**Background**

A maker of industrial robots needs an AC servo motor for one joint of an arm. It drives the joint's reducer directly through a pinion. It must hold the joint when power is off, and know its position when power returns.

**Goals**

- 1.3 kW from a 200 V three-phase amplifier: 8.34 N m at 1,500 rpm continuously, 23.3 N m peak, 3,000 rpm at most.
- Hold 19.6 N m without power. Release on 24 V DC less 10%, with the motor hot.
- Report the shaft angle absolutely, to 17 bits and within 0.1°. Count turns on a 3.6 V battery while power is off.
- Calculated bearing life of 25,000 h at rated torque and speed, with a push of 343 N along the shaft towards the motor.
- The brake and the position sensor can be replaced without disturbing rotor or winding.

**Constraints**

- 4,000 a year, at a factory cost of at most 400 euros.
- The arm offers a recess of 110 H7, 6.1 mm deep, whose floor is flat outside a 100 mm opening, and four M8 threads on a 145 mm circle. Grease stands behind the opening.
- The reducer's gears need a pinion of module 1.25, 20 teeth, 20° pressure angle and profile shift +0.5. They mesh from 59 to 72 mm ahead of the mounting face.
- Room, cables apart: 145 mm square round the axis, but up to 105 mm above the axis on the top side, and 310 mm behind the mounting face.
- At most 14 kg, since the arm carries the motor.
- Air up to 40 °C, no fan. The body is protected to IP67, the shaft opening excepted.
- Power and signal leave by separate cables, both pointing forward where they come out.

The designer's answer:

**What the gear does to the motor**

1. **Load cases.** The pinion's pitch radius is 12.5 mm, so peak torque gives a tooth force of 23.3 / 0.0125 / cos 20° = 1,984 N. It acts 65.5 mm ahead of the mounting face. Rated torque gives 710 N. These forces size the shaft and bearings.

**A 130 mm body, with everything in line**

2. **Diameter before length.** The rotor is 74.8 mm across and 76 mm long. Rated torque then asks for a shear stress of 8.34 / (2π × 0.0374² × 0.076) = 12.5 kPa in the air gap, which is moderate for a motor without a fan. A 100 mm body scaled from this one would need a stack of 76 × 1.3² = 128 mm. The motor would grow by 52 mm to about 329 mm, over the 310 mm allowed.

3. **Order along the shaft:** pinion, front bearing, rotor, rear bearing, brake, encoder. A brake ahead of the front bearing would lengthen the overhang from 81.5 to about 123 mm and raise the bending moment there from 162 to 244 N m. A leaking shaft seal would also let grease straight onto its linings.

4. **Bearings.** The centres stand 129.5 mm apart. At peak torque the front bearing carries 1,984 × 211 / 129.5 = 3,233 N and the rear 1,249 N. In front I take a 6206. At rated load with the axial push its equivalent load is about 1,320 N, so it lasts (19,500 / 1,320)³ million turns, or 36,000 h. A 6205 would reach about 15,000 h. Behind, a 6205 is ample: 447 N at rated load and the spring's 150 N count as about 570 N, hence well over 100,000 h. It floats against a wave spring, so heat can lengthen the shaft freely. Both sit in steel liners, because an aluminium seat of 62 mm would open by about 0.05 mm over 80 K.

**Torque from twelve separate teeth**

5. **Stator.** Twelve single teeth of 0.5 mm electrical steel are wound on their own, then joined by round dovetails. With a one-piece ring, 1.4 mm wire would have to be fed through slot openings of 1.5 mm, which leaves no room for a winding needle. Each tooth has 21 turns, and four coils in series make a phase. I estimate 0.82 N m/A, hence 10.2 A rated and 28.5 A peak.

6. **Holding the ring.** The free ring is 0.2 mm larger than the frame's 116 mm bore. At 140 °C, aluminium gains about 0.16 mm on steel, and the bore tolerance takes 0.035 mm, so about 0.005 mm of grip remains, before the ring's own tolerance. That must be set, and the oversize reworked with it; until then hot grip isn't shown. A 4 mm pin backs it up.

7. **Rotor.** Sixteen NdFeB magnets lie in two rows, 7.5° apart. Twelve slots and eight poles cog every 15°, so the rows oppose each other. At 3,000 rpm a 25 g magnet pulls outward with about 86 N, under 0.1 MPa on its bond; glass tape secures it. The running gap is 0.54 mm.

**A pinion that can be changed**

8. **Separate pinion.** One piece with the shaft would mean case-hardening a 289 mm part and scrapping it for one worn tooth. Instead a 16MnCr5 pinion sits on a 22 mm shaft end with a key and one M6 screw. A 22 mm bore under the 23.1 mm root circle would leave 0.6 mm of wall, so the shaft stops at 44 mm, well short of the teeth at 59 mm.

9. **Shaft.** C45, with nominal bending at the pinion's shoulder of 1,984 × 61.5 / 1,044 mm³ = 117 MPa. A hardened and ground 1.5 mm fillet eases the notch, which leaves about 190 MPa. Fatigue strength here and at the front circlip's groove has yet to be calculated.

**Holding without power**

10. **Brake.** Six springs of 126 N clamp a splined disc between two faces: 756 N × 2 × 0.45 × 34 mm = 23.1 N m. One face would give only 11.6 N m. The coil takes 24² / 28.8 = 20 W. Hot and at 21.6 V, I estimate a pull of 1,320 N across the new 0.2 mm gap, and release until wear has opened it to 0.35 mm. Slots in armature and plate pass the mounting screws, so the brake is built, tested and changed as a unit.

**Angle at a price**

11. **Encoder.** An optical disc would be more accurate, but it costs more and needs clean assembly. The cost aim decides for a magnet on the shaft end and a sensor chip 1.5 mm behind it. It resolves 21 bits, of which 17 are sent. Battery-fed magnetic latches count turns. A lip seal keeps brake dust out.

**Heat out, water out**

12. **Frame.** An extrusion in 6063. Cast, its 2.2 mm fins would need draft: 0.8° over 122.5 mm adds 3.4 mm to a fin, more than the 3.3 mm gap between the middle ones.

13. **End pieces.** Flange, rear bracket, brake housing, end cover and terminal box are die-cast in A380. At 4,000 a year this serves the cost aim better than milling from solid. Only seats, joints and holes are machined. Aluminium for frame and castings also keeps the mass down.

14. **Sealing.** O-rings close three spigots and the pilot's face; flat gaskets close covers and plates. Retainer and box screws, which reach the inside, have sealing washers. A fluororubber lip seal keeps the grease out.

15. **Cables.** A 10 mm power cable leaves the terminal box forward through an M20 gland. A 6 mm signal cable also leaves forward, from its own moulded outlet on the end cover, potted in resin. The brake's leads run through a pocket in the rear bracket and a duct into the box.

**How each family is made**

- Laminations: stamped from varnish-coated strip. Insulators, connection ring, encoder base and outlet: injection moulded.
- Shaft, liners, balance rings, brake yoke: turned. Pinion: turned, then its teeth milled with a pointed cutter of 10 mm radius. Brake hub: turned, then hobbed.
- Top and outlet plates, retainer, brake plates and disc: laser cut. Gaskets: die-cut.
- Bought: bearings, seals, magnets, wire, screws, connectors, gland.

**Assembly**

1. Stack, insulate and wind the teeth. Join the ring, splice and varnish it, then slide the hot frame over, with its pin already in place.
2. Press rings and core packs on the shaft, bond and wrap the magnets, balance.
3. Fit rear bearing, brake hub, retainer and front bearing, in this order; draw the flange on and screw the retainer to it.
4. Guide the rotor in from the front; bolt on the flange, then the rear bracket.
5. Slide the tested brake over its hub, screw it down and plug it in.
6. Fit brake housing, encoder hub, base and board, then the end cover.
7. Close the top plate, earth the frame, splice the leads, close the box.
8. Fit shaft seal, key and pinion. Calibrate the encoder with the brake open.

Service runs backwards from the rear: cover, encoder, housing, brake, which is first unplugged under the top plate. After either job the encoder is calibrated again. The winding and rotor stay in place. Nothing but this brake holds the joint, and calibration turns the shaft with the brake open. The service instructions to be packed with each motor, which the model lacks so far, must therefore have the arm propped or pinned, and the motor then taken off it, before the cover is opened. The arm stays propped or pinned until the calibrated motor is bolted on again; the job takes longer.

**Check against the brief**

- Power, torque, speed; rated load at 40 °C without a fan: to be tested.
- Holding 19.6 N m: met by calculation, 23.1 N m at a friction of 0.45, and about 22.6 with the gap worn to 0.35 mm. Release at 21.6 V: to be tested hot, with a new and a worn gap.
- 17 bits: to be tested with the sensor chip. Error within 0.1°: estimated at 0.07° after calibration, to be tested. Turn count on battery: to be tested.
- Bearing life: met, 36,000 h calculated in front, more behind. Grease life at temperature is to be tested.
- Replacing brake and sensor: met; both come off behind the rear bracket, which stays on.
- Recess, bolt circle and gear data: met. The pilot is 110 h7 and 6 mm high, four 9 mm holes lie on 145 mm, and the specified teeth reach from 59 to 72 mm.
- Room: met. The body is 130 mm square, reaches 94 mm above the axis and about 277 mm behind the face, with the battery cap's tether.
- Mass: 11.5 kg planned, about 12.3 kg by adding up the pieces; both are under 14 kg.
- IP67: to be tested.
- Cables: met, with two outlets facing forward.
- Cost: not costed; a costing against the 400 euros is due before release. The extrusion, castings and magnetic encoder serve it.

Trade-offs I accept: the encoder is less accurate than an optical one, and its chip's data must be confirmed before boards are ordered. One risk I don't accept stays open: the brake has only 0.15 mm of wear before release at low voltage is in doubt. Beyond that it may drag, burn its lining and lose its hold, so before the motor is released a wear test must set how often the gap is measured, and the release test at which gap, below the estimated 0.35 mm, the brake is changed; each check takes the motor off the arm and costs a new calibration. The model doesn't yet have the brake's measuring interval, nor the gap at which it is changed. The dust seal's shaft may pass 100 °C, so its lip is fluororubber and greased.

design.py (build123d, millimetres) builds the pieces and their assembly, and ends with product, the parts list, where each made piece names the folder of its shop programs. Its other words: bodies: what moves as one, the first standing still; joins: how the copies of a body hold; joints: a tree, each at 0 in the pose drawn; after: joints that move first; stops: copies that meet at the end of a range; springs: their two ends; cables: drawn only; order: each copy with the way it comes from, and how far; show: about six seconds of the product at work; part_of: the larger machine; yearly: how many are made in a year; spec: the ratings, loads, sizes and flows of such a product; drives: what moves each axis; tools: tool points with their payload; tolerances: datums, sizes and fits that matter, by piece. Part 1 of 3:

FILE: design.py
"""1.3 kW AC servo motor for a robot joint, with holding brake, absolute encoder and input pinion.

Pieces on the motor's axis are built along z, which points to the pinion, with y up; the encoder's pieces have z to the rear.
Pieces on top of the motor are built as they stand. Profiles are lists of (radius, z).
"""

import math
from functools import cache

from build123d import *


# ---------------------------------------------------------------- stations along the axis, from the flange's face
SQUARE = 130
HALF = SQUARE / 2
FLANGE_L, FRAME_L, BRACKET_L, HOUSING_L, COVER_L = 13.5, 122.5, 42, 27.5, 42
GASKET_T, GASKET_GAP = 0.5, 0.4  # free and squeezed
X_FRAME = -FLANGE_L
X_BRACKET = X_FRAME - FRAME_L
X_HOUSING = X_BRACKET - BRACKET_L
X_PARTITION = X_HOUSING - HOUSING_L
X_COVER = X_PARTITION - GASKET_GAP
X_END = X_COVER - COVER_L
DECK = SQUARE + GASKET_GAP  # underside of the box and of both plates

# ---------------------------------------------------------------- die casting, threads, fits
STOCK, RIM_WALL = 0.6, 2.2
DRAFT, FIN_DRAFT, CORE_DRAFT = 1.5, 0.8, 3
PITCH = {3: 0.5, 4: 0.7, 5: 0.8, 6: 1, 12: 1, 20: 1.5}
CLEAR = {3: 3.4, 4: 4.5, 6: 6.6}
COUNTERBORE = {3: 6, 4: 7.5, 6: 11}
SLIP, PRESS, SHRINK, SQUEEZE = 0.04, 0.04, 0.09, 0.4  # on the diameter: sliding, pressed on steel, shrunk into aluminium, rubber in a hole
LEAD = 0.5  # lead-in chamfer
EDGE_BREAK = 0.3  # on the cut edges of flange and frame that a hand meets

# ---------------------------------------------------------------- front flange: 130 square, pilot 110 h7, four M8 on 145
CORNER_D, WEB_T, EAR_D, EAR_T = 165, 4, 18.5, 12.5
PILOT_D, PILOT_H = 110, 6
MOUNT_R, MOUNT_D = 72.5, 9
ARM_SIDE, ARM_TOP, ARM_FOOT = 38.5, 40.5, 36.1  # half widths of sides, top and underside
BOLT_R, BOLT_ANGLE, BOLT_BOSS_D, BOLT_SINK = 66.5, 60, 14, 7
POCKETS, POCKET_IN, POCKET_OUT, POCKET_FLOOR, RIB_T = 12, 27, 47, -4, 3.2
RETAINER_R, RETAINER_ANGLE, RETAINER_BOSS_D, RETAINER_SEAT, RETAINER_SINK_D = 44, 30, 9.6, -4, 8.5
FACE_RING_R, FACE_GROOVE_W, FACE_GROOVE_H = 52.4, 2.6, 1.6
SEAL_D, SEAL_W, SEAL_TRACK_D, X_SEAL = 47, 7, 28, -4  # lip seal 28 x 47 x 7
FRONT_BEARING, X_FRONT_BEARING = (30, 62, 16), -8  # 6206
X_RETAINER = X_FRONT_BEARING - FRONT_BEARING[2]
NIP = 0.1  # the bearing stands proud of its hub, so that the retainer clamps it
X_HUB_FACE = X_RETAINER + NIP
LINER_WALL, HUB_WALL, SHOULDER_D = 3, 4, 44
FRONT_SEAT_D = FRONT_BEARING[1] + 2 * LINER_WALL
RETAINER_T, RETAINER_BORE, RETAINER_D = 4, 54, 78
SPIGOT_L, SPIGOT_WALL, CORD, GROOVE_AT = 10, 3.8, 2, 3.4  # the pilot is 4 deep in its bore before the O-ring meets the mouth
DOWEL_AT, DOWEL_D, DOWEL_L, DOWEL_IN = (-20, -60.5), 3, 10, 6.5

# ---------------------------------------------------------------- frame
TUBE_R, STATOR_D, REAR_BORE_D, EXTRUDED_BORE_D = 63.5, 116, 114, 113
FIN_T, SIDE_FINS, TOP_FINS, LAND = 2.2, (0, 5.5, 11, 17, 23.5, 30.5, 37.4), (35, 39.4), 30
BOLT_FLOOR, TOP_FLOOR = 62.5, 57  # floors of the grooves over a bolt and beside the land
FLUTES, FLUTE_STEP, FLUTE_D, FLUTE_ANGLE = 9, 1.4, 1.2, 43.5
BOLT_THREAD = 16
X_LEAD_HOLE, LEAD_HOLE, X_EARTH = -125.5, (18, 8), -111
MOUTH_W, MOUTH_L = 1, 2  # lead-in for the O-rings
X_LABEL, LABEL, MARKER_AT, MARKER_D, FOIL_T = -50, (36, 26), (-23.5, -8), 8.5, 0.2

# ---------------------------------------------------------------- rear bracket
PLATE_T, ROOT_R, TIP_R, BOSS_L = 4.5, 55.8, 63.3, 28
RADIAL_FINS, RADIAL_STEP, RADIAL_FIRST, RADIAL_T = 11, 6, 9, 3  # a quadrant; degrees from its boss
DUCT_W = 43
REAR_BEARING, X_REAR_BEARING, WAVE_H = (25, 52, 15), -138, 2  # 6205
REAR_SEAT_D = REAR_BEARING[1] + 2 * LINER_WALL
HUB_FACE, HUB_FLOOR, WEB_FRONT, WEB_BACK = -1, -19, -18, -22
YOKE_PILOT_D, YOKE_SEAT_D, HOUSING_PILOT_D = 40, 95, 100
HOUSING_SCREWS = [(sx * 49.8, sy * 20.8) for sx in (1, -1) for sy in (1, -1)]
X_TOP_PLATE, TOP_PLATE, TOP_SCREWS, SHEET_T = -157.5, (41, 42), (32, 31), 1.2
WIRE_FLOOR, X_BRAKE_PLUG, PLUG_WELL_D = 54.5, -166, 14  # the brake is plugged in from the pocket under the top plate
DUCT_AT, DUCT_D, DUCT_BORE, DUCT_L = (-4.5, 61.5), 4.5, 3.2, 11  # its leads run straight on into the frame's opening
RELIEF_W, RELIEF_FLOOR, RELIEF_WALL = 60, 6, 2.5  # the spigot is thinned round the splices, and cut back where the phase leads rise

# ---------------------------------------------------------------- brake housing and end cover
HOUSING_R, SIDE_WING, TOP_WING, FOOT_WING = 55.3, (111.6, 53.6), (76.6, 53), (60, 53.5)
HOUSING_BORE_D, PARTITION_T, HOUSING_SEAT, HOUSING_SPIGOT_L = 95, 5, -13, 5
DUST_SEAL, SEAL_BOSS_D, SEAL_BOSS_H = (15, 26, 7), 36, 4
DUST_SEAL_SINK = 0.5  # pressed to the floor of a bore to DIN 3760, the seal stays clear of the encoder's hub
COVER_SCREWS = [(side * u, v) for u, v in ((30.5, 46.5), (25, -48.5)) for side in (1, -1)]
COVER_FLANGE_T, COVER_R, COVER_WALL, ROOF_T = 5.5, 45.2, 3.5, 7.5
ROOF_THREAD, ROOF_SPARE, PLUG_HOLE_D = 5.2, 1.6, 11  # the roof's threads are blind, and its hole passes the lead's plug
COVER_FINS, COVER_FIN_STEP, COVER_FIN_TIP, COVER_RIB_R, COVER_RIBS = 5, 8.5, 50, 48, (31, 40, 49)
X_OUTLET, OUTLET_PLATE, OUTLET_SCREWS = -229, (37, 41), (29, 29)
PLUG_WINDOW = (11, 6)  # in the plate and the hood's gasket; it passes the lead's plug
OUTLET_BASE, OUTLET_BASE_H, OUTLET_EARS, HOOD_D, HOOD_H, SPOUT_Z, SPOUT_L = (11, 31), 7.6, 20, 12, 17, 11.5, 9
SOCKET_V, SOCKET_D, SOCKET_HEX, CAP_D, CAP_L = 40, 14, 3, 20, 22
SIGNAL_CABLE_D, POWER_CABLE_D = 6, 10
HOOD_WALL, SPOUT_D, SPOUT_FLARE, POTTING_FROM = 1.5, 6.5, 6, 2
FERRULE_D, FERRULE_L, FERRULE_END = 7.2, 4, 7.1  # crimped on the sheath, it bears on the inside of the spout
SIGNAL_LEAD_D, LEAD_BEND, LEAD_ANGLE = 2, 6, 55

# ---------------------------------------------------------------- terminal box
X_BOX, BOX_W, BOX_H, BOX_WALL, BOX_SCREWS, BOX_SINK = -113, 39, 28.5, 2.5, 28, 5.6
NOSE_W, NOSE_X, GLAND_Z, GLAND_THREAD = 29, 22, 14, 20  # gland thread M20 x 1.5

# ---------------------------------------------------------------- stator: 12 slots
LAMINATION_T, STACK_L, X_STACK = 0.5, 76, -39
LAYERS = round(STACK_L / LAMINATION_T)
X_STACK_MIDDLE, X_STACK_END = X_STACK - STACK_L / 2, X_STACK - STACK_L
SLOTS, BORE_R, TOOTH_W, SHOE_X, SHOE_W, YOKE_X = 12, 38, 10, 40.3, 18.2, 51
SLOT_ANGLE = 360 / SLOTS
LINING_T, END_WALL_T, END_TURN, SEAM_Y = 0.8, 2.3, 8.5, 3.5
STACK_PLAY, INSULATOR_DRAFT = 0.5, 0.6  # a stack is counted to the nearest sheet, and its bobbin is so much longer
CHEEK_FILLET, WIRE_D = 0.5, 1.4  # the wire's own round clears the fillet at the cheeks' roots
WIRE_BEND_R = WIRE_D  # of the bobbin's corners under the first layer
SNAP_L, SNAP_W, SNAP_BARB, SNAP_SLIT, SNAP_ROOM = 8, 3, 0.36, 1.2, 0.2
X_COIL_END = X_STACK_END - END_TURN
STATOR_SHRINK = 0.2  # the frame goes hot over the cold stack; with both at 140 C the widest H7 bore still grips
STATOR_GIVE = 0.06  # the segments are made for the free ring, and stand so much further in, as the frame squeezes them
DOVETAIL_R, DOVETAIL_D, DOVETAIL_ANGLE = 55.4, 2, 0.6  # a round dovetail, centred so many degrees beyond the joint, links each segment to the next
X_STATOR_PIN, STATOR_PIN_D, STATOR_PIN_L, STATOR_PIN_IN = -100, 4, 8, 2  # through the land into the notch of the top segment
STATOR_PIN_HOLE = 3.98  # 4 P7: the m6 pin stays tight in the hot frame
PAPER_T, PAPER_LEG_L, PAPER_X, SLOT_GAP = 0.2, 84, 39.3, 0.1
CONNECTOR_R, CONNECTOR_T, GUARD_R, GUARD_T, GUARD_IN, GUARD_H, WIRE_NOTCH = 51.5, 1.4, 40.2, 1.4, 3, 7, (20, 7)
LINK_SPLICE, LINK_R, STAR_SPLICE, STAR_R, STAR_ANGLE = (4.6, 4, 13), 49, (5.6, 5, 14), 43.2, 102  # width, height, length; radius

# ---------------------------------------------------------------- rotor: 8 poles in two rows
POLES, CORE_AF, SKEW = 8, 65, 7.5
MAGNET_W, MAGNET_T, MAGNET_EDGE, WRAP_T = 24, 4.6, 1.6, 0.3
CORE_BORE, CORE_PRESS, TONGUE_W, TONGUE_R, RING_D, RING_T = 36, 0.06, 6, 16.2, 68, 5
CORE_BAND, JOURNAL_BAND = [-0.035, 0.035], [-0.008, 0.001]  # of the punched bore; of both bearing seats on the shaft, which makes them k5
SHAFT_END_D, X_SHAFT_TIP, X_PINION, COLLAR_D = 22, 44, 4, 40  # shaft end 22 h6 with a key to DIN 6885
SHOULDER_FILLET = 1.5  # behind the pinion, hardened and ground; at peak torque it bears 190 MPa
X_HUB, HUB_L, HUB_BORE, X_ENCODER, ENCODER_BORE, X_SHAFT_END = -172, 24, 17, -210, 10, -217
X_FLAT, FLAT_R = -211, 4.2  # under the encoder's set screw
PINION_KEY, X_PINION_KEY, HUB_KEY = (6, 25, 3.5), 24, (5, 22, 3)  # width and height, length, depth in the shaft
CIRCLIPS = {30: (28.6, 1.5, 36), 25: (23.9, 1.2, 30.5), 17: (16.2, 1, 21.5)}  # DIN 471: groove, thickness, outside

# ---------------------------------------------------------------- pinion
MODULE, TEETH, SHIFT = 1.25, 20, 0.5
PINION_L, PINION_COLLAR_D, PINION_COLLAR_L, SLEEVE_D, SLEEVE_L, CONE_END = 68, 42.5, 18, 38, 47, 55
TIP_D, ROOT_D = MODULE * (TEETH + 2 + 2 * SHIFT), MODULE * (TEETH - 2.5 + 2 * SHIFT)
FACE_W = PINION_L - CONE_END  # all of it is involute: at 23.3 N m the roots bear 340 MPa and the flanks 1,100
RUN_OUT_R, RUN_OUT_FLOOR, CUTTER_ANGLE = 10, 0.4, 60  # behind the face the tooth spaces climb the cone on the cutter's arc
PINION_BORE_L, KEYWAY_L, KEYWAY_R, PINION_SINK, PINION_SINK_D = 41, 33, 13.8, 7.2, 10.5

# ---------------------------------------------------------------- brake: 6 x 126 N x 2 faces x 0.45 x 34 mm = 23 N m, for a rating of 19.6
# At 130 C and 21.6 V the magnet pulls 1,320 N across the new gap, and beats the springs until wear has widened it to 0.35; at 24 V, to 0.39.
BRAKE_D, YOKE_L, YOKE_BORE, BRAKE_R = 92, 26.5, 34, 41
GROOVE_IN, GROOVE_OUT, GROOVE_H, YOKE_SINK = 26, 36, 20.5, 5
BRAKE_COIL_L, COIL_LINER_T, COIL_LINER_H, RESIN_GAP, LEAD_SLOT_W, LEAD_WINDOW_D = 18.5, 0.3, 19.5, 0.2, 8, 3
BRAKE_SOCKET, BRAKE_SOCKET_R, BRAKE_PLUG, BRAKE_MATED_H = (6.7, 7.4, 9.9), 37, (6.9, 8.3), 17.6  # Micro-Fit 3.0, two poles
SPRING_ANGLE, MOUNTING_ANGLE, SPACER_ANGLE = 15, 45, 105
SPRING_D, SPRING_WIRE, SPRING_COILS, SPRING_FREE, SPRING_POCKET, SPRING_POCKET_D = 7, 1.4, 11, 28.4, 22, 7.5
STROKE, ARMATURE_T, FIXED_T, ARMATURE_BORE, FIXED_BORE, COUNTERSINK_D = 0.2, 5.8, 3.8, 34, 40, 9
DISC_D, DISC_T, LINING_BORE, FACING_T, SPLINE_TEETH, SPLINE_L, HUB_NECK_D = 74, 3, 62, 1, 24, 9.5, 26
SPACER_D, SPACER_SINK, SPACER_SLOT = 7, 3, 7.4
SPACER_L = SPACER_SINK + STROKE + ARMATURE_T + DISC_T + 2 * FACING_T  # picked in steps of 0.02 to set the gap
X_YOKE = X_BRACKET + WEB_BACK
X_POLE = X_YOKE - YOKE_L
X_ARMATURE = X_POLE - STROKE
X_FIXED = X_POLE + SPACER_SINK - SPACER_L

# ---------------------------------------------------------------- encoder
# Once the motor is built, it is spun with the brake open: the sensor calibrates itself, and its angle to the back EMF is stored on the board.
BOARD_D, BOARD_T, BOARD_SCREW_R, BOARD_SCREW_ANGLE, PEG_R, PEG_D = 60, 1.6, 26, 30, 27, 2
BASE_H, BASE_WALL, BASE_FLOOR, BASE_SCREW_R = 22.5, 2, 3, 35
BASE_DRAFT, BASE_FILLET, BASE_EAR_W, BOARD_BOSS_D, PEG_BOSS_D = 0.8, 1.2, 8, 6.4, 3.4
ENCODER_HUB_D, SET_SCREW_AT, SET_SCREW_L = 22, 4, 6
COUNT_MAGNET_D, COUNT_MAGNET_T, SENSOR_H, SENSOR_GAP, LATCH_R = 10, 2.5, 1.2, 1.5, 7  # the sensor may lie 0.3 off the axis; pilots and pegs keep it within 0.2
X_BOARD = X_PARTITION - BASE_H
HEADER_V, HEADER_H, HEADER_L, HEADER_PITCH = 24, 4.25, 4, 1.25  # JST GH, side entry
SIGNAL_HEADER_U, BACKUP_HEADER_U = -3, 9

LOW, HIGH = (Align.CENTER, Align.CENTER, Align.MIN), (Align.CENTER, Align.CENTER, Align.MAX)
CUT, OWN = Mode.SUBTRACT, Mode.PRIVATE


# ================================================================ helpers
def tan(degrees):
    return math.tan(math.radians(degrees))


def polar(r, angle):
    return r * math.cos(math.radians(angle)), r * math.sin(math.radians(angle))


def circle_of(r, count, first=0):
    return [polar(r, first + k * 360 / count) for k in range(count)]


def corners(length, width):
    return [(sx * length / 2, sy * width / 2) for sx, sy in ((1, 1), (-1, 1), (-1, -1), (1, -1))]


def level(z):
    return Plane.XY.offset(z)


def at(points, z):
    return Locations(*[(x, y, z) for x, y in points])


def from_behind(points, z):
    return Locations(*[Location((x, y, z), (180, 0, 0)) for x, y in points])


def section(profile):
    with BuildSketch(Plane.XZ) as half:
        Polygon(*profile, align=None)
    return half.sketch


def turned(profile, mode=Mode.ADD):
    revolve(section(profile), axis=Axis.Z, mode=mode)


def bored(profile):
    """Takes away all between the profile and the axis."""
    turned([(0, profile[0][1]), *profile, (0, profile[-1][1])], CUT)


def skimmed(profile, reach=100):
    """Takes away all outside the profile."""
    turned([*profile, (reach, profile[-1][1]), (reach, profile[0][1])], CUT)


def hole(d, depth):
    Cylinder(d / 2, depth, align=HIGH, mode=CUT)


def drill_depth(size, thread, spare=3):
    return thread + spare * PITCH[size]


def tapped(size, thread, spare=3):
    """A blind thread, with the rest of its core hole."""
    hole(size, thread)
    hole(size - PITCH[size], drill_depth(size, thread, spare))


def post(d, length, draft=DRAFT, mode=Mode.ADD):
    """A drafted boss or core pin that hangs from the current places."""
    Cone(d / 2 - length * tan(draft), d / 2, length, align=HIGH, mode=mode)


def core_draft(depth):
    return min(CORE_DRAFT, round(9.8 / math.sqrt(abs(depth)), 1))


def cored(d, depth):
    """The cast lead of a hole that is drilled to d afterwards."""
    post(d - 0.3, depth, core_draft(depth), CUT)


def hollowed(sketch, depth):
    """Pockets that keep a casting's walls even"""
    drafted(sketch, depth, core_draft(depth), CUT)


def drafted(sketch, length, angle=DRAFT, mode=Mode.ADD):
    """Extrudes a sketch, with walls that lean in by the angle."""
    walls = []
    for face in sketch.faces():
        way = face.normal_at() * math.copysign(1, length)
        prism = Solid.extrude(face, way * abs(length))
        sides = [f for f in prism.faces() if abs(f.normal_at().dot(way)) < 0.5]
        walls.append(prism.draft(sides, Plane(face.center(), z_dir=way), angle))
    add(walls, mode=mode)


def spigot(d, root, way, length=SPIGOT_L):
    """From the tip of a spigot to its root, with a lead-in."""
    r, tip = (d - SLIP) / 2, root + way * length
    return [(r - LEAD, tip), (r, tip - way * LEAD), (r, root)]


def ring_groove(d, root, way, cord, from_root=GROOVE_AT):
    """Floor radius and both walls of a groove that squeezes its O-ring by a sixth to a quarter."""
    middle = root + way * from_root
    return d / 2 - cord / 2 - 0.5, middle - 0.65 * cord, middle + 0.65 * cord


def grooved(r, z0, z1):
    skimmed([(r, z0), (r, z1)], r + 3)


def tooth_space(teeth, thin=0.0, shallow=0.0, shift=0.0):
    """One involute tooth space of 20 degrees, on the x axis."""
    pitch, root, tip = MODULE * teeth / 2, MODULE * (teeth / 2 - 1.25 + shift) + shallow, MODULE * (teeth / 2 + 1 + shift) + 0.45
    base = pitch * math.cos(math.radians(20))
    involute = lambda r: math.degrees(math.sqrt(max(r * r / base**2 - 1, 0)) - math.acos(min(base / r, 1)))
    half = lambda r: 90 / teeth + involute(r) - involute(pitch) - math.degrees(thin / r + 2 * shift * tan(20) / teeth)
    foot = root + 0.45
    with BuildSketch() as space:
        with BuildLine():
            for side in (1, -1):
                ThreePointArc(*[polar(r, side * half(r)) for r in (foot, (foot + tip) / 2, tip)])
            ThreePointArc(polar(foot, half(foot)), (root, 0), polar(foot, -half(foot)))
            Line(polar(tip, half(tip)), polar(tip, -half(tip)))
        make_face()
    return space.sketch


def ring(bore, outside, width):
    with BuildPart() as p:
        Cylinder(outside / 2, width, align=HIGH)
        hole(bore, width)
    return p.part


def sleeve_profile(bore, outside, length, edge=LEAD):
    """A chamfered sleeve from z = 0 down: its bore from the top, then its outside from the bottom."""
    a, b = bore / 2, outside / 2
    return [(a + edge, 0), (a, -edge), (a, edge - length), (a + edge, -length), (b - edge, -length), (b, edge - length), (b, -edge), (b - edge, 0)]


def sleeve(profile):
    with BuildPart() as p:
        turned(profile)
    return p.part


def envelope(z):
    """The cross that flange, frame and bracket share; its open corners let a key reach the mounting screws."""
    with BuildSketch(level(z)) as cross:
        RectangleRounded(SQUARE, 2 * ARM_SIDE, 1.5)
        RectangleRounded(2 * ARM_TOP, HALF, 1.5, align=(Align.CENTER, Align.MIN))
        RectangleRounded(2 * ARM_FOOT, HALF, 1.5, align=(Align.CENTER, Align.MAX))
        RectangleRounded(2 * ARM_SIDE, 2 * BOLT_FLOOR, 1.5)
        Circle(TUBE_R + FLUTE_D / 2)
    return cross.sketch


BOLTS = circle_of(BOLT_R, 4, BOLT_ANGLE)
MOUNTS = circle_of(MOUNT_R, 4, 45)
RETAINER_SCREWS = circle_of(RETAINER_R, 3, RETAINER_ANGLE)
SPRINGS = circle_of(BRAKE_R, 6, SPRING_ANGLE)
YOKE_SCREWS = circle_of(BRAKE_R, 3, MOUNTING_ANGLE)
SPACERS = circle_of(BRAKE_R, 3, SPACER_ANGLE)
BASE_SCREWS = circle_of(BASE_SCREW_R, 2)
BOARD_SCREWS = circle_of(BOARD_SCREW_R, 3, BOARD_SCREW_ANGLE)
PEGS = circle_of(PEG_R, 2)
OUTLET_EAR_HOLES = circle_of(OUTLET_EARS / 2, 2, 90)


def on_roof(points, x, origin):
    """Places on the motor's top, round station x, in the frame of a piece whose front is at origin."""
    return Locations(*[Location((v, HALF, x + u - origin), (-90, 0, 0)) for u, v in points])


# ================================================================ front flange
FLANGE_SPIGOT = spigot(STATOR_D, X_FRAME, -1)
FLANGE_GROOVE = ring_groove(STATOR_D, X_FRAME, -1, CORD)
FLANGE_PILOT = [(PILOT_D / 2 - LEAD, PILOT_H), (PILOT_D / 2 - 0.01, PILOT_H - LEAD), (PILOT_D / 2 - 0.01, 0)]
FLANGE_SEAL_BORE = [(SEAL_D / 2 + LEAD, PILOT_H), (SEAL_D / 2, PILOT_H - 2 * LEAD), (SEAL_D / 2, X_SEAL)]
FLANGE_SEAT = [(FRONT_SEAT_D / 2 + LEAD, X_HUB_FACE), (FRONT_SEAT_D / 2, X_HUB_FACE + LEAD), (FRONT_SEAT_D / 2, X_FRONT_BEARING), (SHOULDER_D / 2, X_FRONT_BEARING), (SHOULDER_D / 2, X_SEAL)]


@cache
def flange_casting():
    back, tip, hub = X_FRAME - STOCK, X_FRAME - SPIGOT_L - STOCK, X_HUB_FACE - STOCK
    floor, room, hub_r = POCKET_FLOOR - WEB_T, STATOR_D / 2 - SPIGOT_WALL, FRONT_SEAT_D / 2 + HUB_WALL
    with BuildPart() as p:
        with BuildSketch(level(STOCK), mode=OWN) as face:
            Rectangle(SQUARE, SQUARE)
            Circle(CORNER_D / 2, mode=Mode.INTERSECT)
            fillet(face.vertices(), 10)
        drafted(face.sketch, -WEB_T - STOCK)
        drafted(envelope(STOCK), back - STOCK)
        with BuildSketch(mode=OWN) as ears:
            with PolarLocations(MOUNT_R - 6, 4, 45):
                SlotCenterToCenter(12, EAR_D)
        drafted(ears.sketch, -EAR_T)
        with at(BOLTS, 0):
            post(BOLT_BOSS_D, -back)
        with PolarLocations(0, 4), Locations((ARM_SIDE + 0.5, BOLTS[0][1] - 5.8)):
            post(5.6, EAR_T)
        turned([(0, PILOT_H + STOCK), (PILOT_D / 2 + 0.45, PILOT_H + STOCK), (PILOT_D / 2 + 0.7, STOCK), (0, STOCK)])
        turned([(0, back), (STATOR_D / 2 + 0.7, back), (STATOR_D / 2 + 0.45, tip), (0, tip)])
        turned([(0, floor), (POCKET_OUT + 2.6, floor), (POCKET_OUT + 2.9, -2), (room - 0.7, -2), (room, tip), (0, tip)], CUT)
        with at([(0, 0)], floor):
            post(2 * hub_r + 1, floor - hub)
        with BuildSketch(level(floor), mode=OWN) as lugs:
            with PolarLocations(RETAINER_R - 4, 3, RETAINER_ANGLE):
                SlotCenterToCenter(8, RETAINER_BOSS_D)
        drafted(lugs.sketch, hub - floor)
        with BuildSketch(level(back), mode=OWN) as rim:
            with PolarLocations(0, 4):
                with Locations((RIM_WALL - ARM_FOOT, 0)):
                    Rectangle(ARM_FOOT - RIM_WALL + BOLTS[0][0] - BOLT_BOSS_D / 2, HALF - RIM_WALL, align=Align.MIN)
            with PolarLocations(STATOR_D / 2, 4, 45):
                Rectangle(9.6, EAR_D - RIM_WALL)
            Circle(STATOR_D / 2 + 1.8, mode=CUT)
            with Locations(DOWEL_AT):
                Rectangle(2 * DOWEL_D, 12, mode=CUT)
            fillet(rim.vertices(), 1.1)
        hollowed(rim.sketch, 8.5)
        with BuildSketch(level(PILOT_H + STOCK), mode=OWN) as pockets:
            Circle(POCKET_OUT)
            Circle(POCKET_IN, mode=CUT)
            with PolarLocations(POCKET_OUT - 10, POCKETS):
                Rectangle(24, RIB_T, mode=CUT)
            with PolarLocations(0, 3, RETAINER_ANGLE):
                Polygon((POCKET_IN + 4, -RIB_T / 2), (POCKET_OUT + 1, -8), (POCKET_OUT + 1, 8), (POCKET_IN + 4, RIB_T / 2), align=None, mode=CUT)
            fillet(pockets.vertices(), 2)
        drafted(pockets.sketch, POCKET_FLOOR - PILOT_H - STOCK, CORE_DRAFT, CUT)
        bored([(SEAL_D / 2 - 0.3, PILOT_H + STOCK), (SEAL_D / 2 - 0.8, X_SEAL + STOCK), (SHOULDER_D / 2 - 0.4, X_SEAL + STOCK), (SHOULDER_D / 2 - 0.7, X_FRONT_BEARING - STOCK),
               (FRONT_SEAT_D / 2 - 0.9, X_FRONT_BEARING - STOCK), (FRONT_SEAT_D / 2 - 0.25, hub)])
        with from_behind(MOUNTS, -EAR_T):
            post(MOUNT_D - 0.5, EAR_T + STOCK, 2.6, CUT)
        with at(BOLTS, STOCK):
            post(COUNTERBORE[6] - 0.6, BOLT_SINK, 3.5, CUT)
        with from_behind(BOLTS, back):
            cored(CLEAR[6], FLANGE_L - BOLT_SINK - STOCK)
        with at(RETAINER_SCREWS, PILOT_H + STOCK):
            post(RETAINER_SINK_D - 0.6, PILOT_H - RETAINER_SEAT, 3.2, CUT)
        with at(RETAINER_SCREWS, RETAINER_SEAT + STOCK):
            cored(CLEAR[4], 8.5)
        with from_behind(RETAINER_SCREWS, hub):
            cored(CLEAR[4], 11)
    return p.part


def make_front_flange():
    with BuildPart() as p:
        add(flange_casting())
        skimmed([(0, PILOT_H + 1), (0, PILOT_H), *FLANGE_PILOT])
        skimmed([(0, X_HUB_FACE - 1), (0, X_HUB_FACE), (RETAINER_R + 7.2, X_HUB_FACE), (RETAINER_R + 7.2, FLANGE_SPIGOT[0][1]), *FLANGE_SPIGOT])
        grooved(*FLANGE_GROOVE)
        bored(FLANGE_SEAL_BORE)
        bored(FLANGE_SEAT)
        with BuildSketch(level(PILOT_H)):
            Circle(FACE_RING_R + FACE_GROOVE_W / 2)
            Circle(FACE_RING_R - FACE_GROOVE_W / 2, mode=CUT)
        extrude(amount=-FACE_GROOVE_H, mode=CUT)
        with at(MOUNTS, 0):
            hole(MOUNT_D, FLANGE_L)
        with at(BOLTS, 0):
            hole(COUNTERBORE[6], BOLT_SINK)
            hole(CLEAR[6], FLANGE_L)
        with at(RETAINER_SCREWS, PILOT_H):
            hole(RETAINER_SINK_D, PILOT_H - RETAINER_SEAT)
            hole(CLEAR[4], PILOT_H - X_RETAINER)
        with from_behind([DOWEL_AT], X_FRAME):
            hole(DOWEL_D + 0.1, DOWEL_L - DOWEL_IN + 1)
    return p.part


LINER_CLOSES = 0.03  # by so much a liner's bore shrinks in its seat
FRONT_LINER = sleeve_profile(FRONT_BEARING[1] + LINER_CLOSES, FRONT_SEAT_D + SHRINK, FRONT_BEARING[2] - NIP)
REAR_LINER = sleeve_profile(REAR_BEARING[1] + LINER_CLOSES + 0.01, REAR_SEAT_D + SHRINK, HUB_FACE - HUB_FLOOR)


def make_front_liner():
    return sleeve(FRONT_LINER)


def make_rear_liner():
    return sleeve(REAR_LINER)


def retainer_outline():
    with BuildSketch() as s:
        Circle(RETAINER_D / 2)
        with PolarLocations(RETAINER_R - 5, 3, RETAINER_ANGLE):
            SlotCenterToCenter(10, 12)
        fillet([v for v in s.vertices() if abs(math.hypot(v.X, v.Y) - RETAINER_D / 2) < 0.01 and len([e for e in s.edges() if v in e.vertices()]) == 2 and abs(v.Y) > 0.01], 3)
        Circle(RETAINER_BORE / 2, mode=CUT)
    return s.sketch


def make_bearing_retainer():
    with BuildPart() as p:
        extrude(retainer_outline(), amount=RETAINER_T)
        with at(RETAINER_SCREWS, RETAINER_T):
            hole(4, RETAINER_T)
    return p.part


# ================================================================ frame
FRAME_BORE = [(STATOR_D / 2 + MOUTH_W, 0), (STATOR_D / 2, -MOUTH_L), (STATOR_D / 2, X_STACK_END - X_FRAME), (REAR_BORE_D / 2, X_STACK_END - X_FRAME),
              (REAR_BORE_D / 2, MOUTH_L - FRAME_L), (REAR_BORE_D / 2 + MOUTH_W, -FRAME_L)]


@cache
def frame_section():
    """The extrusion."""
    with BuildSketch() as s:
        Circle(TUBE_R)
        with Locations(*[(0, side * v) for v in SIDE_FINS for side in ((1, -1) if v else (1,))]):
            RectangleRounded(SQUARE, FIN_T, 0.7)
        RectangleRounded(2 * LAND, SQUARE, 0.7)
        with GridLocations(2 * TOP_FINS[0], 0, 2, 1):
            RectangleRounded(FIN_T, SQUARE, 0.7)
        with GridLocations(2 * TOP_FINS[1], 0, 2, 1):
            RectangleRounded(FIN_T, HALF, 0.7, align=(Align.CENTER, Align.MIN))
        Rectangle(2 * ARM_SIDE, 2 * TOP_FLOOR)
        with PolarLocations(0, 4):
            Polygon((LAND - 2, 0), (ARM_SIDE, 0), (ARM_SIDE, BOLT_FLOOR), (LAND - 2, BOLT_FLOOR), align=None)
        angles = [FLUTE_ANGLE + (k - FLUTES // 2) * FLUTE_STEP for k in range(FLUTES)]
        with Locations(*[(sx * u, sy * v) for u, v in (polar(TUBE_R, a) for a in angles) for sx in (1, -1) for sy in (1, -1)]):
            Circle(FLUTE_D / 2)
        Circle(EXTRUDED_BORE_D / 2, mode=CUT)
    return s.sketch


def make_frame():
    with BuildPart() as p:
        extrude(frame_section(), amount=-FRAME_L)
        bored(FRAME_BORE)
        for end in (at(BOLTS, 0), from_behind(BOLTS, -FRAME_L)):
            with end:
                tapped(6, BOLT_THREAD)
        for end in (at([DOWEL_AT], 0), from_behind([DOWEL_AT], -FRAME_L)):
            with end:
                hole(DOWEL_D, DOWEL_IN)
                hole(DOWEL_D - 0.2, DOWEL_IN + 1)
        with on_roof(corners(BOX_SCREWS, BOX_SCREWS), X_BOX, X_FRAME), Locations((0, 0)):
            hole(4, 12)
        with on_roof([(0, 0)], X_EARTH, X_FRAME):
            hole(4, 12)
        with on_roof([(0, 0)], X_STATOR_PIN, X_FRAME):
            hole(STATOR_PIN_HOLE, 12)
        with from_behind([DUCT_AT], -FRAME_L):
            hole(DUCT_D, X_LEAD_HOLE - X_BRACKET)
        with BuildSketch(Plane(origin=(0, HALF, X_LEAD_HOLE - X_FRAME), x_dir=(1, 0, 0), z_dir=(0, 1, 0))):
            SlotOverall(*LEAD_HOLE)
        extrude(amount=-12, mode=CUT)
    return p.part


# ================================================================ rear bracket
BRACKET_SPIGOT = spigot(REAR_BORE_D, 0, 1)
BRACKET_GROOVE = ring_groove(REAR_BORE_D, 0, 1, CORD)
BRACKET_SEAT = [(REAR_SEAT_D / 2 + LEAD, HUB_FACE), (REAR_SEAT_D / 2, HUB_FACE - LEAD), (REAR_SEAT_D / 2, HUB_FLOOR), (YOKE_PILOT_D / 2, HUB_FLOOR), (YOKE_PILOT_D / 2, WEB_BACK)]
BRACKET_RECESS = [(HOUSING_PILOT_D / 2 + LEAD, -BRACKET_L), (HOUSING_PILOT_D / 2, 2 * LEAD - BRACKET_L), (HOUSING_PILOT_D / 2, HOUSING_SPIGOT_L + 1 - BRACKET_L),
                  (YOKE_SEAT_D / 2, HOUSING_SPIGOT_L + 1 - BRACKET_L), (YOKE_SEAT_D / 2, WEB_BACK), (YOKE_PILOT_D / 2 + LEAD, WEB_BACK), (YOKE_PILOT_D / 2, WEB_BACK + LEAD)]
TOP_THREAD, YOKE_THREAD, HOUSING_THREAD = 6, 10, 9


def wire_pocket(rise=0.0):
    """The room under the top plate, which a slide forms"""
    top = Plane(origin=(0, WIRE_FLOOR, X_TOP_PLATE - X_BRACKET), x_dir=(0, 0, 1), z_dir=(0, 1, 0))
    with BuildPart() as p:
        with BuildSketch(top, mode=OWN) as s:
            Rectangle(TOP_PLATE[0] - 7, TOP_SCREWS[1] - 7.8)
            Rectangle(TOP_SCREWS[0] - 7.8, TOP_PLATE[1] - 7)
            fillet([v for v in s.vertices() if max(abs(v.X), abs(v.Y)) < TOP_SCREWS[0] / 2], 3.5)
            fillet([v for v in s.vertices() if max(abs(v.X), abs(v.Y)) > TOP_SCREWS[0] / 2 + 0.5], 1)
        drafted(s.sketch, HALF + 1.5 - WIRE_FLOOR + rise, -CORE_DRAFT)
    return p.part


@cache
def bracket_casting():
    end, room, hub_r = -BRACKET_L - STOCK, REAR_BORE_D / 2 - SPIGOT_WALL, REAR_SEAT_D / 2 + HUB_WALL
    fins = [a for k in range(4) for n in range(RADIAL_FINS) if abs((a := BOLT_ANGLE + 90 * k + RADIAL_FIRST + n * RADIAL_STEP) % 360 - 90) > 24]
    with BuildPart() as p:
        drafted(envelope(STOCK), -PLATE_T - STOCK)
        with at([(0, 0)], 0):
            post(2 * ROOT_R, -end, 1)
        with BuildSketch(level(-PLATE_T), mode=OWN) as radial:
            with Locations(*[Location((*polar(TIP_R - 6, a), 0), a) for a in fins]):
                RectangleRounded(12, RADIAL_T, 1.2)
        drafted(radial.sketch, PLATE_T + 1 - BRACKET_L, FIN_DRAFT)
        with BuildSketch(level(STOCK), mode=OWN) as bosses:
            with PolarLocations(0, 4):
                with Locations((BOLTS[0][0], HALF - 0.1)):
                    RectangleRounded(BOLT_BOSS_D - 1, 31, 4, align=(Align.CENTER, Align.MAX))
        drafted(bosses.sketch, -BOSS_L - STOCK, 1)
        with BuildSketch(level(STOCK), mode=OWN) as pad:
            with Locations((0, HALF + 1)):
                Rectangle(DUCT_W, 24, align=(Align.CENTER, Align.MAX))
        drafted(pad.sketch, end - STOCK, FIN_DRAFT)
        with BuildSketch(level(-PLATE_T), mode=OWN) as lands:  # two gaps between fins are filled over each screw of the housing
            with Locations(*[Location((*polar(ROOT_R - 1.5, a), 0), a) for a in fins if min(a % 180, -a % 180) == RADIAL_FIRST + 2 * RADIAL_STEP]):
                Rectangle(8, 16.4)
        drafted(lands.sketch, end + PLATE_T, FIN_DRAFT)
        turned([(0, SPIGOT_L + STOCK), (REAR_BORE_D / 2 + 0.45, SPIGOT_L + STOCK), (REAR_BORE_D / 2 + 0.7, STOCK), (0, STOCK)])
        bored([(REAR_BORE_D / 2 - RELIEF_WALL + 0.2, SPIGOT_L + STOCK), (REAR_BORE_D / 2 - RELIEF_WALL, RELIEF_FLOOR), (room, RELIEF_FLOOR), (room - 1, WEB_FRONT)])
        with BuildSketch(level(SPIGOT_L + STOCK), mode=OWN) as relief:
            Rectangle(RELIEF_W, HALF, align=(Align.CENTER, Align.MIN))
        hollowed(relief.sketch, RELIEF_FLOOR - SPIGOT_L - STOCK)
        with from_behind([(0, 0)], WEB_FRONT):
            post(2 * hub_r + 1, HUB_FACE + STOCK - WEB_FRONT)
        with from_behind(YOKE_SCREWS, WEB_FRONT):
            post(9, 11)
        bored([(REAR_SEAT_D / 2 - 0.25, HUB_FACE + STOCK), (REAR_SEAT_D / 2 - 0.9, HUB_FLOOR + STOCK), (YOKE_PILOT_D / 2 - 0.4, HUB_FLOOR + STOCK), (YOKE_PILOT_D / 2 - 0.7, WEB_BACK - STOCK),
               (HOUSING_PILOT_D / 2 - 1.1, WEB_BACK - STOCK), (HOUSING_PILOT_D / 2 - 0.3, end)])
        add(wire_pocket(), mode=CUT)
        with from_behind(BOLTS, -BOSS_L):
            cored(CLEAR[6], BOSS_L - 3)
        with BuildSketch(level(-BOSS_L), mode=OWN) as webs:
            with PolarLocations(0, 4):
                with Locations((BOLTS[0][0], BOLTS[0][1] - 5.4)):
                    RectangleRounded(7.4, 8.5, 1.5, align=(Align.CENTER, Align.MAX))
            Circle(ROOT_R - 0.2, mode=CUT)
        hollowed(webs.sketch, BOSS_L - 3)
    return p.part


def make_rear_bracket():
    with BuildPart() as p:
        add(bracket_casting())
        skimmed([(0, SPIGOT_L + 1), (0, SPIGOT_L), *BRACKET_SPIGOT])
        grooved(*BRACKET_GROOVE)
        bored([(REAR_SEAT_D / 2 + HUB_WALL + 2, HUB_FACE + 1), (REAR_SEAT_D / 2 + HUB_WALL + 2, HUB_FACE)])
        bored(BRACKET_SEAT)
        skimmed([(0, -BRACKET_L), (0, -BRACKET_L - 1)])
        bored(BRACKET_RECESS)
        with on_roof([(0, 0)], X_TOP_PLATE, X_BRACKET):
            Box(2 * DUCT_W, 2 * BRACKET_L, 2, align=LOW, mode=CUT)
        with from_behind(BOLTS, -BOSS_L):
            hole(CLEAR[6], BOSS_L)
        with at([DOWEL_AT], 0):
            hole(DOWEL_D + 0.1, DOWEL_L - DOWEL_IN + 0.3)
        with from_behind(YOKE_SCREWS, WEB_BACK):
            tapped(4, YOKE_THREAD)
        with from_behind(HOUSING_SCREWS, -BRACKET_L):
            tapped(4, HOUSING_THREAD)
        with on_roof(corners(*TOP_SCREWS), X_TOP_PLATE, X_BRACKET):
            tapped(3, TOP_THREAD)
        with on_roof([(0, 0)], X_BRAKE_PLUG, X_BRACKET):
            hole(PLUG_WELL_D, HALF - BRAKE_D / 2)
        with at([DUCT_AT], 0):
            hole(DUCT_D, PLATE_T)
    return p.part


# ================================================================ brake housing
HOUSING_CORD, HOUSING_GROOVE_AT, COVER_THREAD = 1.5, 2.2, 7
HOUSING_SPIGOT = spigot(HOUSING_PILOT_D, 0, 1, HOUSING_SPIGOT_L)
HOUSING_GROOVE = ring_groove(HOUSING_PILOT_D, 0, 1, HOUSING_CORD, HOUSING_GROOVE_AT)
BOSS_END = -HOUSING_L - SEAL_BOSS_H
SEAL_FLOOR = BOSS_END + DUST_SEAL_SINK + DUST_SEAL[2]
HOUSING_BOSS = [(SEAL_BOSS_D / 2 - LEAD, BOSS_END), ((SEAL_BOSS_D - SLIP) / 2, BOSS_END + LEAD), ((SEAL_BOSS_D - SLIP) / 2, -HOUSING_L)]
HOUSING_SEAL_BORE = [(DUST_SEAL[1] / 2 + LEAD, BOSS_END), (DUST_SEAL[1] / 2, BOSS_END + 2 * LEAD), (DUST_SEAL[1] / 2, SEAL_FLOOR), (10, SEAL_FLOOR), (10, PARTITION_T - HOUSING_L)]


def housing_outline(z, less=0.0):
    with BuildSketch(level(z)) as s:
        Circle(HOUSING_R - less)
        RectangleRounded(SIDE_WING[0] - 2 * less, SIDE_WING[1] - 2 * less, 2)
        RectangleRounded(TOP_WING[0] - 2 * less, TOP_WING[1] - less, 2.5, align=(Align.CENTER, Align.MIN))
        RectangleRounded(FOOT_WING[0] - 2 * less, FOOT_WING[1] - less, 5, align=(Align.CENTER, Align.MAX))
        with Locations((0, HALF + 0.3 - less)):
            RectangleRounded(DUCT_W - 2 * less, 30, 1.5, align=(Align.CENTER, Align.MAX))
    return s.sketch


@cache
def housing_casting():
    end = -HOUSING_L - STOCK
    with BuildPart() as p:
        drafted(housing_outline(STOCK), end - STOCK, 1)
        turned([(0, HOUSING_SPIGOT_L + STOCK), (HOUSING_PILOT_D / 2 + 0.45, HOUSING_SPIGOT_L + STOCK), (HOUSING_PILOT_D / 2 + 0.7, STOCK), (0, STOCK)])
        with at([(0, 0)], end):
            post(SEAL_BOSS_D + 1.4, SEAL_BOSS_H, CORE_DRAFT)
        bored([(HOUSING_BORE_D / 2, HOUSING_SPIGOT_L + STOCK), (HOUSING_BORE_D / 2 - 0.9, PARTITION_T - HOUSING_L), (9.3, PARTITION_T - HOUSING_L), (9.5, SEAL_FLOOR - STOCK),
               (DUST_SEAL[1] / 2 - 0.8, SEAL_FLOOR - STOCK), (DUST_SEAL[1] / 2 - 0.3, BOSS_END - STOCK)])
        with BuildSketch(level(end), mode=OWN) as behind:
            with Locations((0, HALF - 9)):
                RectangleRounded(DUCT_W - 8, 11, 2.5)
            with GridLocations(SIDE_WING[0] - 9.6, 0, 2, 1):
                SlotOverall(29.5, 4.2, rotation=90)
        hollowed(behind.sketch, HOUSING_L - 6.5)
        with BuildSketch(level(STOCK), mode=OWN) as ahead:
            with Locations((DUCT_W / 2 - 1.5, TOP_WING[1] - RIM_WALL)):
                Rectangle((TOP_WING[0] - DUCT_W) / 2 + 1.5 - RIM_WALL, 20, align=(Align.MIN, Align.MAX))
            Circle(HOUSING_PILOT_D / 2 + 1.5, mode=CUT)
            fillet(ahead.vertices(), 1.4)
            with Locations(Location((*COVER_SCREWS[2], 0), 10)), Locations((-1.4, 0)):
                SlotCenterToCenter(2.8, 5.2)
            mirror(about=Plane.YZ)
        hollowed(ahead.sketch, COVER_THREAD - HOUSING_L - STOCK)
        with from_behind(HOUSING_SCREWS, end):
            post(COUNTERBORE[4] - 0.5, HOUSING_L + HOUSING_SEAT, 2.6, CUT)
        with at(HOUSING_SCREWS, STOCK):
            cored(CLEAR[4], -HOUSING_SEAT - 1)
    return p.part


def make_brake_housing():
    with BuildPart() as p:
        add(housing_casting())
        skimmed([(0, HOUSING_SPIGOT_L + 1), (0, HOUSING_SPIGOT_L), *HOUSING_SPIGOT])
        grooved(*HOUSING_GROOVE)
        skimmed([(0, BOSS_END - 1), (0, BOSS_END), *HOUSING_BOSS])
        bored(HOUSING_SEAL_BORE)
        with from_behind(HOUSING_SCREWS, -HOUSING_L):
            hole(COUNTERBORE[4], HOUSING_L + HOUSING_SEAT)
            hole(CLEAR[4], HOUSING_L)
        with from_behind(COVER_SCREWS, -HOUSING_L):
            hole(4, COVER_THREAD + 1.5)
        with from_behind(BASE_SCREWS, -HOUSING_L):
            hole(3, PARTITION_T)
    return p.part


# ================================================================ end cover
def keyhole(z, r, width, top):
    with BuildSketch(level(z)) as s:
        Circle(r)
        with Locations((0, top)):
            RectangleRounded(width, top, 1.5, align=(Align.CENTER, Align.MAX))
    return s.sketch


def cover_room(z):
    return keyhole(z, COVER_R - COVER_WALL + 0.3, DUCT_W - 2 * COVER_WALL, HALF - ROOF_T + 0.5)


@cache
def cover_casting():
    fin_l = COVER_L - COVER_FLANGE_T - 1
    ribs = [a for r in COVER_RIBS for a in (r, 180 - r, 180 + r, -r)] + [270 + side * COVER_RIBS[0] for side in (1, -1)]
    with BuildPart() as p:
        drafted(housing_outline(STOCK, 0.4), -COVER_FLANGE_T - STOCK)
        drafted(keyhole(STOCK, COVER_R, DUCT_W + 0.6, HALF + 1.2), -COVER_L - STOCK, 1)
        with BuildSketch(level(-COVER_FLANGE_T), mode=OWN) as fins:
            with PolarLocations(0, 3, 180, 270):
                with GridLocations(0, COVER_FIN_STEP, 1, COVER_FINS):
                    add(fin_section())
            with Locations(*[Location((*polar(COVER_RIB_R - 3, a), 0), a) for a in ribs]):
                RectangleRounded(6, RADIAL_T + 0.2, 1.3)
        drafted(fins.sketch, -fin_l, FIN_DRAFT)
        drafted(cover_room(STOCK), COVER_WALL - COVER_L - STOCK, mode=CUT)
    return p.part


def fin_section():
    with BuildSketch() as s:
        Polygon((38, -2.8), (COVER_FIN_TIP, -1.5), (COVER_FIN_TIP, 1.5), (38, 2.8), align=None)
        fillet(s.vertices().group_by(Axis.X)[-1], 1.2)
    return s.sketch

def make_end_cover():
    with BuildPart() as p:
        add(cover_casting())
        skimmed([(0, 1), (0, 0)])
        with on_roof([(0, 0)], X_OUTLET, X_COVER):
            Box(2 * DUCT_W, 2 * COVER_L, 2, align=LOW, mode=CUT)
            hole(PLUG_HOLE_D, ROOF_T + 2)
        with on_roof(corners(*OUTLET_SCREWS) + OUTLET_EAR_HOLES, X_OUTLET, X_COVER):
            tapped(3, ROOF_THREAD, ROOF_SPARE)
        with at(COVER_SCREWS, 0):
            hole(CLEAR[4], COVER_FLANGE_T)
        with from_behind([(0, SOCKET_V)], -COVER_L):
            hole(12, COVER_WALL)
    return p.part


def make_cover_gasket():
    with BuildPart() as p:
        with BuildSketch():
            add(housing_outline(0, 0.6))
            add(cover_room(0), mode=CUT)
            with Locations(*COVER_SCREWS):
                Circle(CLEAR[4] / 2, mode=CUT)
        extrude(amount=GASKET_T)
    return p.part


# ================================================================ on top: box, plates, outlet; behind: cap
def box_outline(z):
    with BuildSketch(level(z)) as s:
        Rectangle(BOX_W, BOX_W)
        Rectangle(NOSE_X + 1, NOSE_W, align=(Align.MIN, Align.CENTER))
        fillet(s.vertices(), 1.6)
    return s.sketch


def box_room(z):
    with BuildSketch(level(z)) as s:
        Rectangle(BOX_W - 2 * BOX_WALL, BOX_W - 2 * BOX_WALL)
        with Locations(*corners(BOX_SCREWS + 4, BOX_SCREWS + 4)):
            RectangleRounded(13, 13, 4.5, mode=CUT)
        fillet([v for v in s.vertices() if max(abs(v.X), abs(v.Y)) > BOX_W / 2 - BOX_WALL - 0.01], 1.5)
    return s.sketch


@cache
def box_casting():
    with BuildPart() as p:
        drafted(box_outline(-STOCK), BOX_H + STOCK, 1)
        fillet(p.faces().sort_by(Axis.Z)[-1].edges(), 0.8)
        drafted(box_room(-STOCK), BOX_H + STOCK - BOX_WALL, 2, CUT)
        with at(corners(BOX_SCREWS, BOX_SCREWS), BOX_H):
            post(COUNTERBORE[4] - 0.5, BOX_SINK - 0.4, 4, CUT)
        for end in (at(corners(BOX_SCREWS, BOX_SCREWS), BOX_H - BOX_SINK + 0.4), from_behind(corners(BOX_SCREWS, BOX_SCREWS), -STOCK)):
            with end:
                cored(CLEAR[4], 11.2)
    return p.part


GLAND_DEPTH = 8


def make_terminal_box():
    with BuildPart() as p:
        add(box_casting())
        Box(2 * BOX_W, 2 * BOX_W, 1, align=HIGH, mode=CUT)
        with at(corners(BOX_SCREWS, BOX_SCREWS), BOX_H):
            hole(COUNTERBORE[4], BOX_SINK)
            hole(CLEAR[4], BOX_H)
        with Locations(Location((NOSE_X, 0, GLAND_Z), (0, 90, 0))):
            Box(2 * BOX_W, 2 * BOX_W, 2, align=LOW, mode=CUT)
            tapped(GLAND_THREAD, GLAND_DEPTH)
    return p.part


def flat(size, corner, thickness, holes, hole_d, window=None):
    with BuildPart() as p:
        with BuildSketch():
            RectangleRounded(*size, corner)
            with Locations(*holes):
                Circle(hole_d / 2, mode=CUT)
            if window:
                add(window, mode=CUT)
        extrude(amount=thickness)
    return p.part


def cross_window(long, short):
    with BuildSketch() as s:
        Rectangle(long[0], short[1])
        Rectangle(short[0], long[1])
        fillet(s.vertices(), 1.5)
    return s.sketch


def round_window(d):
    with BuildSketch() as s:
        Circle(d / 2)
    return s.sketch


def plug_window():
    with BuildSketch() as s:
        SlotOverall(*PLUG_WINDOW, rotation=90)
    return s.sketch


def make_box_gasket():
    return flat((BOX_W, BOX_W), 2, GASKET_T, corners(BOX_SCREWS, BOX_SCREWS), CLEAR[4], cross_window((BOX_W - 6,) * 2, (BOX_SCREWS - 9.5,) * 2))


def make_top_plate():
    return flat(TOP_PLATE, 4, SHEET_T, corners(*TOP_SCREWS), CLEAR[3])


def make_top_gasket():
    return flat(TOP_PLATE, 4, GASKET_T, corners(*TOP_SCREWS), 3, cross_window([v - 7 for v in TOP_PLATE], [v - 9 for v in TOP_SCREWS]))


def make_outlet_plate():
    return flat(OUTLET_PLATE, 2, SHEET_T, corners(*OUTLET_SCREWS) + OUTLET_EAR_HOLES, CLEAR[3], plug_window())


def make_outlet_gasket():
    return flat(OUTLET_PLATE, 2, GASKET_T, corners(*OUTLET_SCREWS) + OUTLET_EAR_HOLES, CLEAR[3], round_window(PLUG_HOLE_D))


def make_hood_gasket():
    with BuildPart() as p:
        with BuildSketch():
            SlotOverall(OUTLET_BASE[1], OUTLET_BASE[0], rotation=90)
            with Locations((-HOOD_D / 2, 0)):
                RectangleRounded(SPOUT_L + HOOD_D / 2, HOOD_D, 1.5, align=(Align.MIN, Align.CENTER))
            add(plug_window(), mode=CUT)
            with Locations(*OUTLET_EAR_HOLES):
                Circle(CLEAR[3] / 2, mode=CUT)
        extrude(amount=GASKET_T)
    return p.part


def hood(wall):
    """The elbow of the outlet; with a wall, the room in it."""
    back, top, half = wall - HOOD_D / 2, HOOD_H - wall, HOOD_D / 2 - 1.2 * wall
    with BuildPart() as p:
        with BuildSketch(mode=OWN) as plan:
            with Locations((back, 0)):
                RectangleRounded(SPOUT_L - wall - back, 2 * half, 1.5 - wall / 2, align=(Align.MIN, Align.CENTER))
        drafted(plan.sketch, top + 1)
        with BuildSketch(Plane.XZ) as side:
            Polygon((back - 0.3, 0), (SPOUT_L + 1, 0), (SPOUT_L + 1, top), (back - 0.3, top), align=None)
            fillet(side.vertices().group_by(Axis.Y)[-1].sort_by(Axis.X)[0], 11 - wall)
        extrude(amount=HOOD_D, both=True, mode=Mode.INTERSECT)
        with BuildSketch(Plane.YZ) as front:
            Rectangle(2 * half + 0.2, top + 0.1, align=(Align.CENTER, Align.MIN))
            fillet(front.vertices().group_by(Axis.Y)[-1], half - 0.5)
        extrude(amount=HOOD_D, both=True, mode=Mode.INTERSECT)
    return p.part


def make_signal_outlet():
    with BuildPart() as p:
        with BuildSketch():
            SlotOverall(OUTLET_BASE[1], OUTLET_BASE[0], rotation=90)
        extrude(amount=OUTLET_BASE_H, taper=DRAFT)
        fillet(p.faces().sort_by(Axis.Z)[-1].edges(), 1)
        add(hood(0))
        add(hood(HOOD_WALL), mode=CUT)
        with BuildSketch(mode=OWN) as room:
            SlotOverall(OUTLET_EARS - 7.4, OUTLET_BASE[0] - 4.4, rotation=90)
        hollowed(room.sketch, OUTLET_BASE_H - 2.4)
        with Locations(Location((SPOUT_L, 0, SPOUT_Z), (0, 90, 0))):
            post(SPOUT_D, 2 * HOOD_WALL, SPOUT_FLARE, CUT)
        with at(OUTLET_EAR_HOLES, OUTLET_BASE_H):
            hole(CLEAR[3], OUTLET_BASE_H)
    return p.part


SHEATH_END = LEAD_BEND - polar(LEAD_BEND, LEAD_ANGLE)[0]
BEND_START = SPOUT_Z - polar(LEAD_BEND, LEAD_ANGLE)[1]


def make_outlet_potting():
    """Resin that fills the elbow: it embeds the end of the sheath with its ferrule, and seals it."""
    with BuildPart() as p:
        add(hood(HOOD_WALL))
        Box(2 * HOOD_D, HOOD_D, POTTING_FROM, align=LOW, mode=CUT)
        with Locations(Location((SPOUT_L, 0, SPOUT_Z), (0, 90, 0))):
            hole(SIGNAL_CABLE_D, SPOUT_L - SHEATH_END)
            hole(FERRULE_D + 0.05, SPOUT_L - FERRULE_END + FERRULE_L)
        with BuildLine(Plane.XZ) as way:
            Line((0, 0), (0, BEND_START))
            CenterArc((LEAD_BEND, BEND_START), LEAD_BEND, 180, -LEAD_ANGLE - 15)
        with BuildSketch():
            Circle(SIGNAL_LEAD_D / 2 + 0.1)
        sweep(path=way.line, mode=CUT)
    return p.part


def make_socket_cap():
    with BuildPart() as p:
        Cone(CAP_D / 2, CAP_D / 2 - 0.4, CAP_L, align=LOW)
        fillet(p.edges().sort_by(Axis.Z)[-1], 7)
        with BuildPart(mode=CUT) as room:
            Cylinder(SOCKET_D / 2 - SQUEEZE, CAP_L - 3, align=LOW)
            fillet(room.edges().sort_by(Axis.Z)[-1], 4)
    return p.part


# ================================================================ stator; x is a tooth's radial direction
def make_stator_lamination():
    outer, half = (STATOR_D + STATOR_SHRINK) / 2, SLOT_ANGLE / 2
    lip = math.sqrt(BORE_R**2 - (SHOE_W / 2) ** 2)
    with BuildPart() as p:
        with BuildSketch():
            with BuildLine():
                ThreePointArc(polar(outer, -half), (outer, 0), polar(outer, half))
                ThreePointArc((lip, -SHOE_W / 2), (BORE_R, 0), (lip, SHOE_W / 2))
                for s in (1, -1):
                    Polyline(polar(outer, s * half), (YOKE_X, s * YOKE_X * tan(half)), (YOKE_X, s * TOOTH_W / 2), (SHOE_X, s * TOOTH_W / 2), (lip + 1.5, s * SHOE_W / 2), (lip, s * SHOE_W / 2))
            make_face()
            with Locations(polar(DOVETAIL_R, DOVETAIL_ANGLE + half)):
                Circle(DOVETAIL_D / 2)
            with Locations(polar(DOVETAIL_R, DOVETAIL_ANGLE - half)):
                Circle(DOVETAIL_D / 2 + 0.02, mode=CUT)
            with Locations((STATOR_D / 2, 0)):
                RectangleRounded(2 * STATOR_PIN_IN + 0.6, STATOR_PIN_D + 0.05, 0.4, mode=CUT)
        extrude(amount=LAMINATION_T)
    return p.part


INSULATOR_X = (SHOE_X + 0.03, YOKE_X - 0.03)
INSULATOR_Y, INSULATOR_Z, CHEEK_T = TOOTH_W / 2 + 0.03, (STACK_L + STACK_PLAY) / 2, 1
TOOTH_MIDDLE = sum(INSULATOR_X) / 2


def slot_edge(x):
    """How far from its middle a tooth's insulation reaches."""
    return x * tan(SLOT_ANGLE / 2) - SLOT_GAP


def snap_outline(play, room=0.0):
    """The forked tongue, pointing to -y from y = 0; with play, and room behind the barbs, its socket."""
    neck, barb, tip = SNAP_W / 2 + play, SNAP_W / 2 + SNAP_BARB + play, -SNAP_L - play
    side = [(neck, 0.2), (neck, 2 - SNAP_L + room), (barb, 2 - SNAP_L + room), (barb, 1.5 - SNAP_L), (neck - 0.05, tip)]
    return side + [(-x, y) for x, y in side[::-1]]
